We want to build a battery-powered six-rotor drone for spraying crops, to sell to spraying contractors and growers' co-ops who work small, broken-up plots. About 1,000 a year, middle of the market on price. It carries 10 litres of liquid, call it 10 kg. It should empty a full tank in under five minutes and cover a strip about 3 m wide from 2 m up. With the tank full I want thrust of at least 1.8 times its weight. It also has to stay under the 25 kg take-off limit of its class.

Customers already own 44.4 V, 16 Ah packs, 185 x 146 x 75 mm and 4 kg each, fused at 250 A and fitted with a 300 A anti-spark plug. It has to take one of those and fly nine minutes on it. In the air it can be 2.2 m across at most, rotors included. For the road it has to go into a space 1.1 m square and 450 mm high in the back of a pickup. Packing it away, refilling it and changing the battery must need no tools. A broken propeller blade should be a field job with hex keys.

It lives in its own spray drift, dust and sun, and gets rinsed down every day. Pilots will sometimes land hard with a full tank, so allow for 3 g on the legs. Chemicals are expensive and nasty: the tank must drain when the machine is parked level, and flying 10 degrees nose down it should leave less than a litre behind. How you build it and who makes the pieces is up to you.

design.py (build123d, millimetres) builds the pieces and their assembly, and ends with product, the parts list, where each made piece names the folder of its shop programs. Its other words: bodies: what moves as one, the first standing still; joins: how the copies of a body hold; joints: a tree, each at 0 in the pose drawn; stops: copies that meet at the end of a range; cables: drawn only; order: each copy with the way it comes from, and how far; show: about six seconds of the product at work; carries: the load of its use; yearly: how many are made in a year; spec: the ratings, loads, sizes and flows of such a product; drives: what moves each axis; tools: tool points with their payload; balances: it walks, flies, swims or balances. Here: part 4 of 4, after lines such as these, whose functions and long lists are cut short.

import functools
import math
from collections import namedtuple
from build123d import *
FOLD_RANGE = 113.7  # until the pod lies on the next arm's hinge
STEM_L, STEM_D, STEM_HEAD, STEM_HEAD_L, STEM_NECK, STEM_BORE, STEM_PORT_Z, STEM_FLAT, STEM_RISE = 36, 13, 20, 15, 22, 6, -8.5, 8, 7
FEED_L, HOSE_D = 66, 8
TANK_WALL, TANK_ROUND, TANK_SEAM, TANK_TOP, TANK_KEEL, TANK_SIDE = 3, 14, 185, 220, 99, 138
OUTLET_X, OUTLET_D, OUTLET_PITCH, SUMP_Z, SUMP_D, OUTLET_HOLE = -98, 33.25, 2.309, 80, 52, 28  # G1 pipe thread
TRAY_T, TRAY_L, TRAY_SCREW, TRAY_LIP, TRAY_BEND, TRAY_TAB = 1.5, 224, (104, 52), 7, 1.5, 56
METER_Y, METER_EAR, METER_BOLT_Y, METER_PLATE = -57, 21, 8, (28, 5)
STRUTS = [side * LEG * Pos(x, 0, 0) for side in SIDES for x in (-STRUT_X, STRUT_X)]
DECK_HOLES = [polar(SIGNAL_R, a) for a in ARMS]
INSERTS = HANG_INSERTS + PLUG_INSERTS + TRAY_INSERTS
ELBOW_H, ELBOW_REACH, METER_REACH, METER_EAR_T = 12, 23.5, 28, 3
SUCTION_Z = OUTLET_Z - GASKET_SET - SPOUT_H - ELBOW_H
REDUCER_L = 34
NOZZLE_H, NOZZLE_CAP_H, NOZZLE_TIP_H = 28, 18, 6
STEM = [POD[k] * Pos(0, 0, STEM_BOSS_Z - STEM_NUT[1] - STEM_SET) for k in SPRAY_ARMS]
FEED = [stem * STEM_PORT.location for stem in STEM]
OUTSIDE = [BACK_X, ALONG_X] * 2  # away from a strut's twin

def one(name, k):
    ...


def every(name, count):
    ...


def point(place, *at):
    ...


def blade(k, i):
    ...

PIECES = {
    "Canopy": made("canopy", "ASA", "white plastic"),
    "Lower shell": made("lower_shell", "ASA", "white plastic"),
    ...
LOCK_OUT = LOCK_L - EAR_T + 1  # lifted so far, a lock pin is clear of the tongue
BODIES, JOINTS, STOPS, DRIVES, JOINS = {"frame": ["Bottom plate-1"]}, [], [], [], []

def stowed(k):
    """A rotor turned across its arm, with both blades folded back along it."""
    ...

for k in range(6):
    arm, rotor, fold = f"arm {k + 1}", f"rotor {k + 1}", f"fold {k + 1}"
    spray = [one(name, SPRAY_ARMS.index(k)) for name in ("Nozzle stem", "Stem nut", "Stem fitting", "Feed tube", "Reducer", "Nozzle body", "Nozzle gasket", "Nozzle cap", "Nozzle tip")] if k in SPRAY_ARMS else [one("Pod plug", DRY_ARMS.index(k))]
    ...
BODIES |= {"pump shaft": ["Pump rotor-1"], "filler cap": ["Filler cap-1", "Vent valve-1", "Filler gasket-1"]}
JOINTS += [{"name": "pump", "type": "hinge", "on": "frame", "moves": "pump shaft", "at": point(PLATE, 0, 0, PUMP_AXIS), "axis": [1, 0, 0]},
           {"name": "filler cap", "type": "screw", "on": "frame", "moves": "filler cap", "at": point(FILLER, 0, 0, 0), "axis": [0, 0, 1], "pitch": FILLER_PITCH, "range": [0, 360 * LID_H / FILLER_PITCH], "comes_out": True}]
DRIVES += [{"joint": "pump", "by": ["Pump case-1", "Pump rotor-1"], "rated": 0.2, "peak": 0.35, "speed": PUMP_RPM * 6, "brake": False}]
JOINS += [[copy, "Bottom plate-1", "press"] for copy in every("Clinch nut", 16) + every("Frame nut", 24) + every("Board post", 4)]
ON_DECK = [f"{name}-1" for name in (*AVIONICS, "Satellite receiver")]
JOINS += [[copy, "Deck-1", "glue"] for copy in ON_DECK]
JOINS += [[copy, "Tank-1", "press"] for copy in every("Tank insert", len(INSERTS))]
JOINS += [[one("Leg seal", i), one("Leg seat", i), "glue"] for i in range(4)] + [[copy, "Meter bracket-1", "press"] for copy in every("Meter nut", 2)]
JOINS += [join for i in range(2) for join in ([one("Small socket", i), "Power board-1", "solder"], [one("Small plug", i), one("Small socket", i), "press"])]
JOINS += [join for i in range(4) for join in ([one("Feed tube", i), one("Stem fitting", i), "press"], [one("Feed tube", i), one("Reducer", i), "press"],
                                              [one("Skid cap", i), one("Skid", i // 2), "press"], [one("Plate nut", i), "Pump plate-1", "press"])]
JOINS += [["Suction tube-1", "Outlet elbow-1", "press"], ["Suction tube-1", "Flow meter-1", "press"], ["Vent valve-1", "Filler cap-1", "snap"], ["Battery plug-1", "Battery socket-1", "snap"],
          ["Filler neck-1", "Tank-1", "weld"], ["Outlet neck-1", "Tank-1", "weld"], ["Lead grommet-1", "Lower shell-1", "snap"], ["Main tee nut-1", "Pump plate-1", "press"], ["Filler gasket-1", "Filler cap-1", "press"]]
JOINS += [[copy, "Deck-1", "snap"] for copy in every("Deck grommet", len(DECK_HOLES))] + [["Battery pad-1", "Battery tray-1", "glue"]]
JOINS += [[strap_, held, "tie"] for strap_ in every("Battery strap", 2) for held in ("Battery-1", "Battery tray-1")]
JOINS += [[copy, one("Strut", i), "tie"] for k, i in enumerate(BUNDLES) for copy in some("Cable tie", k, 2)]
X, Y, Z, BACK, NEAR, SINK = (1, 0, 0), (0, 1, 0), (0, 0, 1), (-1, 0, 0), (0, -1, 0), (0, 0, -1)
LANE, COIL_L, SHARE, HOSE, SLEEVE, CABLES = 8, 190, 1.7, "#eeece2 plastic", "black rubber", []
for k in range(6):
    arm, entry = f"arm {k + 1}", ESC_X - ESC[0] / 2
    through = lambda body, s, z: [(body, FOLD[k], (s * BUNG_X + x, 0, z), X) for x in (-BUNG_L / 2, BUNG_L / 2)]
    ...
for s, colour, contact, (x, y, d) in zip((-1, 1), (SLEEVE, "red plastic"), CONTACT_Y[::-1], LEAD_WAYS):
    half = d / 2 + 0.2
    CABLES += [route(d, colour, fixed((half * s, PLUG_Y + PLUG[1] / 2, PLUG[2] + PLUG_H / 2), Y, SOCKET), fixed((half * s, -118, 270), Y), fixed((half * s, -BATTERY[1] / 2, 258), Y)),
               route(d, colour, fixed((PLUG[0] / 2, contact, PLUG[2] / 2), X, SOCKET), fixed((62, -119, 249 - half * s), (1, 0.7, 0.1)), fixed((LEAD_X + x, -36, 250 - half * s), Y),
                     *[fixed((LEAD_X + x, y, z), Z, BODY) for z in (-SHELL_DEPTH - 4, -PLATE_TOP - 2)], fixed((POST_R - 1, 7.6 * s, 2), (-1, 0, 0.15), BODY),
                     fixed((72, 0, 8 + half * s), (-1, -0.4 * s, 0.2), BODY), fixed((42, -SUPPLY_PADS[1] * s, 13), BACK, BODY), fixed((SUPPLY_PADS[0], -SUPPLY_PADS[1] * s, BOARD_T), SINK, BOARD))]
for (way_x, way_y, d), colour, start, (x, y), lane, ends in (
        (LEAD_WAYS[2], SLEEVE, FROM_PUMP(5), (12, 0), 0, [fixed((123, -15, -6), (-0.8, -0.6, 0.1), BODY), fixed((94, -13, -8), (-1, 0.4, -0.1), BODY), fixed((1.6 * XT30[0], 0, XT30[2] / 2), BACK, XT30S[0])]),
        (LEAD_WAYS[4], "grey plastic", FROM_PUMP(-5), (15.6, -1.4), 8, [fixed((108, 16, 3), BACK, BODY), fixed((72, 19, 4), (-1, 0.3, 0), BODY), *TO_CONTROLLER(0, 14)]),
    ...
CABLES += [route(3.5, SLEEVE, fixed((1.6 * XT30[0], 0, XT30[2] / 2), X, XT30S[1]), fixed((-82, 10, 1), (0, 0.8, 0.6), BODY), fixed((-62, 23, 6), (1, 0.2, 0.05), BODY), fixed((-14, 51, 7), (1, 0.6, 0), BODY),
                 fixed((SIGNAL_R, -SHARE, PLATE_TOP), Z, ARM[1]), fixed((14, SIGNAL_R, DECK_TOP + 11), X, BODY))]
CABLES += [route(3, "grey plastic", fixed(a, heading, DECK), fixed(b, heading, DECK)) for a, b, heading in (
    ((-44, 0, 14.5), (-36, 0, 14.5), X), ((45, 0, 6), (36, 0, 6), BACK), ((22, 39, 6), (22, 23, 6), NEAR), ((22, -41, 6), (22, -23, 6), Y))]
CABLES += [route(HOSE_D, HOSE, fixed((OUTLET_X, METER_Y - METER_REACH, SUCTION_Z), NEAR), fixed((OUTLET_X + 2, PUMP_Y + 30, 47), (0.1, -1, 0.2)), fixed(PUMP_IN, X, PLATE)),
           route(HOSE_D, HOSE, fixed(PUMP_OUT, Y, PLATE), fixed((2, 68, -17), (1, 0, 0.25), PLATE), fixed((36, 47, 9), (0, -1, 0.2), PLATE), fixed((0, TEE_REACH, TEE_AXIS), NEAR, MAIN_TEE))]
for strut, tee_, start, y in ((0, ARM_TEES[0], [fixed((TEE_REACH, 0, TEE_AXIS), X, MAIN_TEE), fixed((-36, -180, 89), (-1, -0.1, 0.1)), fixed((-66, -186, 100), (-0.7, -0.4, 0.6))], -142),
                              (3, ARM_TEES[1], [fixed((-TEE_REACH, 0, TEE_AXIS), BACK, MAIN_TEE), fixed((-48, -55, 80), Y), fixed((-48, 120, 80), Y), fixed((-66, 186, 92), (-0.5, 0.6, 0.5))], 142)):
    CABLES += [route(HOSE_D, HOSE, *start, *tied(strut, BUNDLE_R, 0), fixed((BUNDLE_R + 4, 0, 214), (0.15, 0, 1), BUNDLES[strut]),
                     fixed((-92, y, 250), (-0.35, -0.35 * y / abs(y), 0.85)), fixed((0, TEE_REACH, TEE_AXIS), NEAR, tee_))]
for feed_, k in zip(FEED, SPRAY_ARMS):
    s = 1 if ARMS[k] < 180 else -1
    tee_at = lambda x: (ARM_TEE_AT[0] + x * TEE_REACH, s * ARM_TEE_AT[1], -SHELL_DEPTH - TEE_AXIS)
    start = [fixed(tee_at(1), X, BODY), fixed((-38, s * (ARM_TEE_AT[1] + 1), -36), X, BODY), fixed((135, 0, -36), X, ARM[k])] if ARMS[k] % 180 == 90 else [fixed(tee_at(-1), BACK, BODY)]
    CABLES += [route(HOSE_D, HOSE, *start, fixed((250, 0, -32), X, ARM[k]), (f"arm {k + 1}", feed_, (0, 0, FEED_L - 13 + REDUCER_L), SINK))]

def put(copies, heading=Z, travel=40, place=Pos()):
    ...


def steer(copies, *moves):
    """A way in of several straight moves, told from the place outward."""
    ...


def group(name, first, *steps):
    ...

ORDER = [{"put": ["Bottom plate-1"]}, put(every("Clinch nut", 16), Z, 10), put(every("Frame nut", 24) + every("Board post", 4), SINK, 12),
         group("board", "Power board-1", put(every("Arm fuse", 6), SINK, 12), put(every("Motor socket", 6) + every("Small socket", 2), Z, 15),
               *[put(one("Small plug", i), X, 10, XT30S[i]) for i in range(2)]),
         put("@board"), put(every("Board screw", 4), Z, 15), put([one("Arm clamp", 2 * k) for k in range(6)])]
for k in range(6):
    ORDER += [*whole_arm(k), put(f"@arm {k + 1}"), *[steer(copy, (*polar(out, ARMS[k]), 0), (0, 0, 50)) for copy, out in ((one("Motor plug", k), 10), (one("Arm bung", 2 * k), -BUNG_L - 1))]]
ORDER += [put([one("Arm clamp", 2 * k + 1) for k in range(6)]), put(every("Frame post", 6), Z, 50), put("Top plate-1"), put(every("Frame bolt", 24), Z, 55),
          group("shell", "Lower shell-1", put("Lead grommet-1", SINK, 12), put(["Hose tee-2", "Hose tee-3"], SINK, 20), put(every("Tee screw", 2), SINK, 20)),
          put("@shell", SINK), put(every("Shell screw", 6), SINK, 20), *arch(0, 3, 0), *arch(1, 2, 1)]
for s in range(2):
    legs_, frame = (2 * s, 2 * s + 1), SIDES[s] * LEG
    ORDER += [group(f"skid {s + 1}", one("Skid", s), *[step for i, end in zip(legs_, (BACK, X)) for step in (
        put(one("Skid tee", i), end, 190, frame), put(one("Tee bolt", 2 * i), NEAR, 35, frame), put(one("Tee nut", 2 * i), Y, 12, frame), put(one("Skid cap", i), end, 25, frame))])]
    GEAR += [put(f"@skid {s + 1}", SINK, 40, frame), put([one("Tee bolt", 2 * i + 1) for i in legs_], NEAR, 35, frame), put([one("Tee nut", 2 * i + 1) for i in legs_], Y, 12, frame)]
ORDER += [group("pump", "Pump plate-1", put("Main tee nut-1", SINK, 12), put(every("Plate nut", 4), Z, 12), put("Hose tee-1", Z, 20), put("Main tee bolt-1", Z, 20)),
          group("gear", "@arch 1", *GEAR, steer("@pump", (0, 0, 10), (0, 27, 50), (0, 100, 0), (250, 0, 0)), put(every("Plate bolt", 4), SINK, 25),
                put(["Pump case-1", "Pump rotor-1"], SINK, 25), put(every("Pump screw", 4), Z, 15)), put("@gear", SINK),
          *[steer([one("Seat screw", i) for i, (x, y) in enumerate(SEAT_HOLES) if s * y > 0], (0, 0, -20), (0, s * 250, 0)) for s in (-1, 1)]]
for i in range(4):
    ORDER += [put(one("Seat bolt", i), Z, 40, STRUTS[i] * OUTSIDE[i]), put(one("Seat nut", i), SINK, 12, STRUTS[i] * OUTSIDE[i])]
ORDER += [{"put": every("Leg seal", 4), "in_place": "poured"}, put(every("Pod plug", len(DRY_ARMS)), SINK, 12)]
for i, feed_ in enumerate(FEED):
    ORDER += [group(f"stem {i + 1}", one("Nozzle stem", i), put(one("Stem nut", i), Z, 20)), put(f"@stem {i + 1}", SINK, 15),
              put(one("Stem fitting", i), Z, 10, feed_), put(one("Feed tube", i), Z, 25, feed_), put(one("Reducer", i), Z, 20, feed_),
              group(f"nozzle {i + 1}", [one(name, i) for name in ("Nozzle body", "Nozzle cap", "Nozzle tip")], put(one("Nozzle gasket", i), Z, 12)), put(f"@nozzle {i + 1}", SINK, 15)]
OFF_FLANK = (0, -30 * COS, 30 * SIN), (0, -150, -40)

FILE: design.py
ORDER += [group("lid", "Filler cap-1", put("Vent valve-1", Z, 10), put("Filler gasket-1", SINK, 20)),
          group("tank", "Tank-1", *[put(one("Tank insert", i), Z, 18, place) for i, place in enumerate(INSERTS)],
                put("Filler neck-1", Z, 10), put("Outlet neck-1", SINK, 10), put("Strainer-1", SINK, 30), put("Outlet cap-1", SINK, 25), put("Outlet elbow-1", SINK, 12), put("Suction tube-1", NEAR, 25), put("Flow meter-1", NEAR, 25),
                put("@lid", Z, 25), put("Battery tray-1", Z, 50), put(every("Tray screw", 4), Z, 15), put("Battery pad-1", Z, 50)),
          put("@tank", BACK, 480), *[step for i in range(4) for step in (put(one("Tank shim", i), Z, 25, STRUTS[i] * OUTSIDE[i]), put(one("Tank bolt", i), NEAR, 45, STRUTS[i]))],
          group("bracket", "Meter bracket-1", put(every("Meter nut", 2), Z, 10)), put("@bracket", BACK, 90), put(every("Bracket bolt", 2), SINK, 25), put(every("Bracket nut", 2), Z, 8), put(every("Meter screw", 2), SINK, 15),
          put("Skid plate-1", SINK, 40), put(every("Guard bolt", 2), SINK, 25), put(every("Guard nut", 2), Z, 6),
          steer("Battery socket-1", *OFF_FLANK), steer(every("Socket screw", 2), *OFF_FLANK), {"put": every("Cable tie", 6), "in_place": "wound"},
          group("deck", "Deck-1", put(every("Deck grommet", len(DECK_HOLES)), Z, 8)), put("@deck"), put(every("Canopy post", 6), Z, 15), put(ON_DECK, Z, 30), put("Canopy-1", Z, 60), put(every("Canopy washer", 6), Z, 20), put(every("Canopy screw", 6), Z, 20),
          steer("Battery-1", (0, 0, TRAY_LIP + 1), (-320, 0, 0)), {"put": every("Battery strap", 2), "in_place": "wound"},
          put(every("Propeller hub", 6), Z, 15), put(every("Blade bush", 12), Z, 15), put([one("Blade washer", 2 * i) for i in range(12)], Z, 15), put([blade(k, i) for k in range(6) for i in range(2)], Z, 20),
          put([one("Blade washer", 2 * i + 1) for i in range(12)], Z, 10), put(every("Blade spring", 12), Z, 10), put(every("Hub plate", 6), Z, 10), put(every("Hub screw", 24), Z, 25), put(every("Blade bolt", 12), Z, 20),
          steer("Battery plug-1", *OFF_FLANK)]

STOW = {joint: at for k in range(6) for joint, at in stowed(k).items()}

product = {
    "name": "Crop-spraying hexacopter, 10 litres",
    "yearly": 1000,
    "pieces": PIECES, "bodies": BODIES, "joins": JOINS, "joints": JOINTS, "stops": STOPS, "drives": DRIVES,
    "tools": [{"on": "Tank-1", "at": [0, 0, 150], "payload_kg": 10}],
    "balances": True,
    # Rails, and what hangs on them:
    # 44.4 V from the 12-cell 16 Ah pack, 400 A, with its 250 A fuse, by the 300 A anti-spark plug, which is the isolator, and two 16 mm2 leads to the power board; 85 A in hover, and at most 250 A, to which the flight controller caps the total.
    #   Six rotors, 14 A in hover and at most 50 A each, the motor's 2200 W: 60 A fuse, XT90 socket, sleeved twin 12 AWG lead through the arm, speed controller, MR60 plug, three 12 AWG phase wires to the stator.
    #   Each speed controller limits and reports its supply current. At that limit the motor gives 3.3 N m up to 5400 rpm, and at 6200 rpm the 2.7 N m that the propeller takes.
    #   Pump, 2.5 A: 5 A fuse, XT30 socket, lead down the front strut. Power module, 0.5 A: 2 A fuse, XT30 socket, lead up through the deck.
    # 5 V, 3 A from the power module: flight controller, and through it receiver, bus hub, satellite receiver and flow meter.
    # Signals from the flight controller: a grey lead to each speed controller, to the pump's driver and from the flow meter.
    # There are no brakes, encoders or stop button: the radio disarms the drives, and if it is lost the controller lands first.
    "cables": CABLES,
    "order": ORDER,
    "show": [{"move": {**{joint: 1800 + at for joint, at in STOW.items() if joint.startswith("rotor")}, "pump": 1440}, "seconds": 3.5, "steady": True},
             {"move": {**{joint: at for joint, at in STOW.items() if joint.startswith("blade")}, **{f"lock {k + 1}": LOCK_OUT for k in range(6)}}, "seconds": 1.2},
             {"move": {f"fold {k + 1}": FOLD_RANGE for k in range(6)}, "seconds": 1.8}],
    "carries": [{"on": ["Tank-1"], "newtons": 100}],
    "spec": {"grams": 14600,
             "volts": 44.4, "watts": 3600, "run_hours": 0.15,
             "flows": [{"of": "water", "bar": 0.02, "in": [OUTLET_X, 0, TANK_KEEL], "out": [OUTLET_X, METER_Y - METER_REACH + 2, SUCTION_Z], "bore": 5},
                       {"of": "water", "bar": 3.5, "in": point(FEED[0], 0, 0, FEED_L - 15 + REDUCER_L), "out": point(STEM[0], 0, 0, 2.2 - STEM_L - NOZZLE_H - NOZZLE_CAP_H - NOZZLE_TIP_H), "bore": 1}],
             "loads": [{"on": one("Propeller hub", k), "newtons": 93, "way": [0, 0, 1]} for k in (0, 3)]},
}
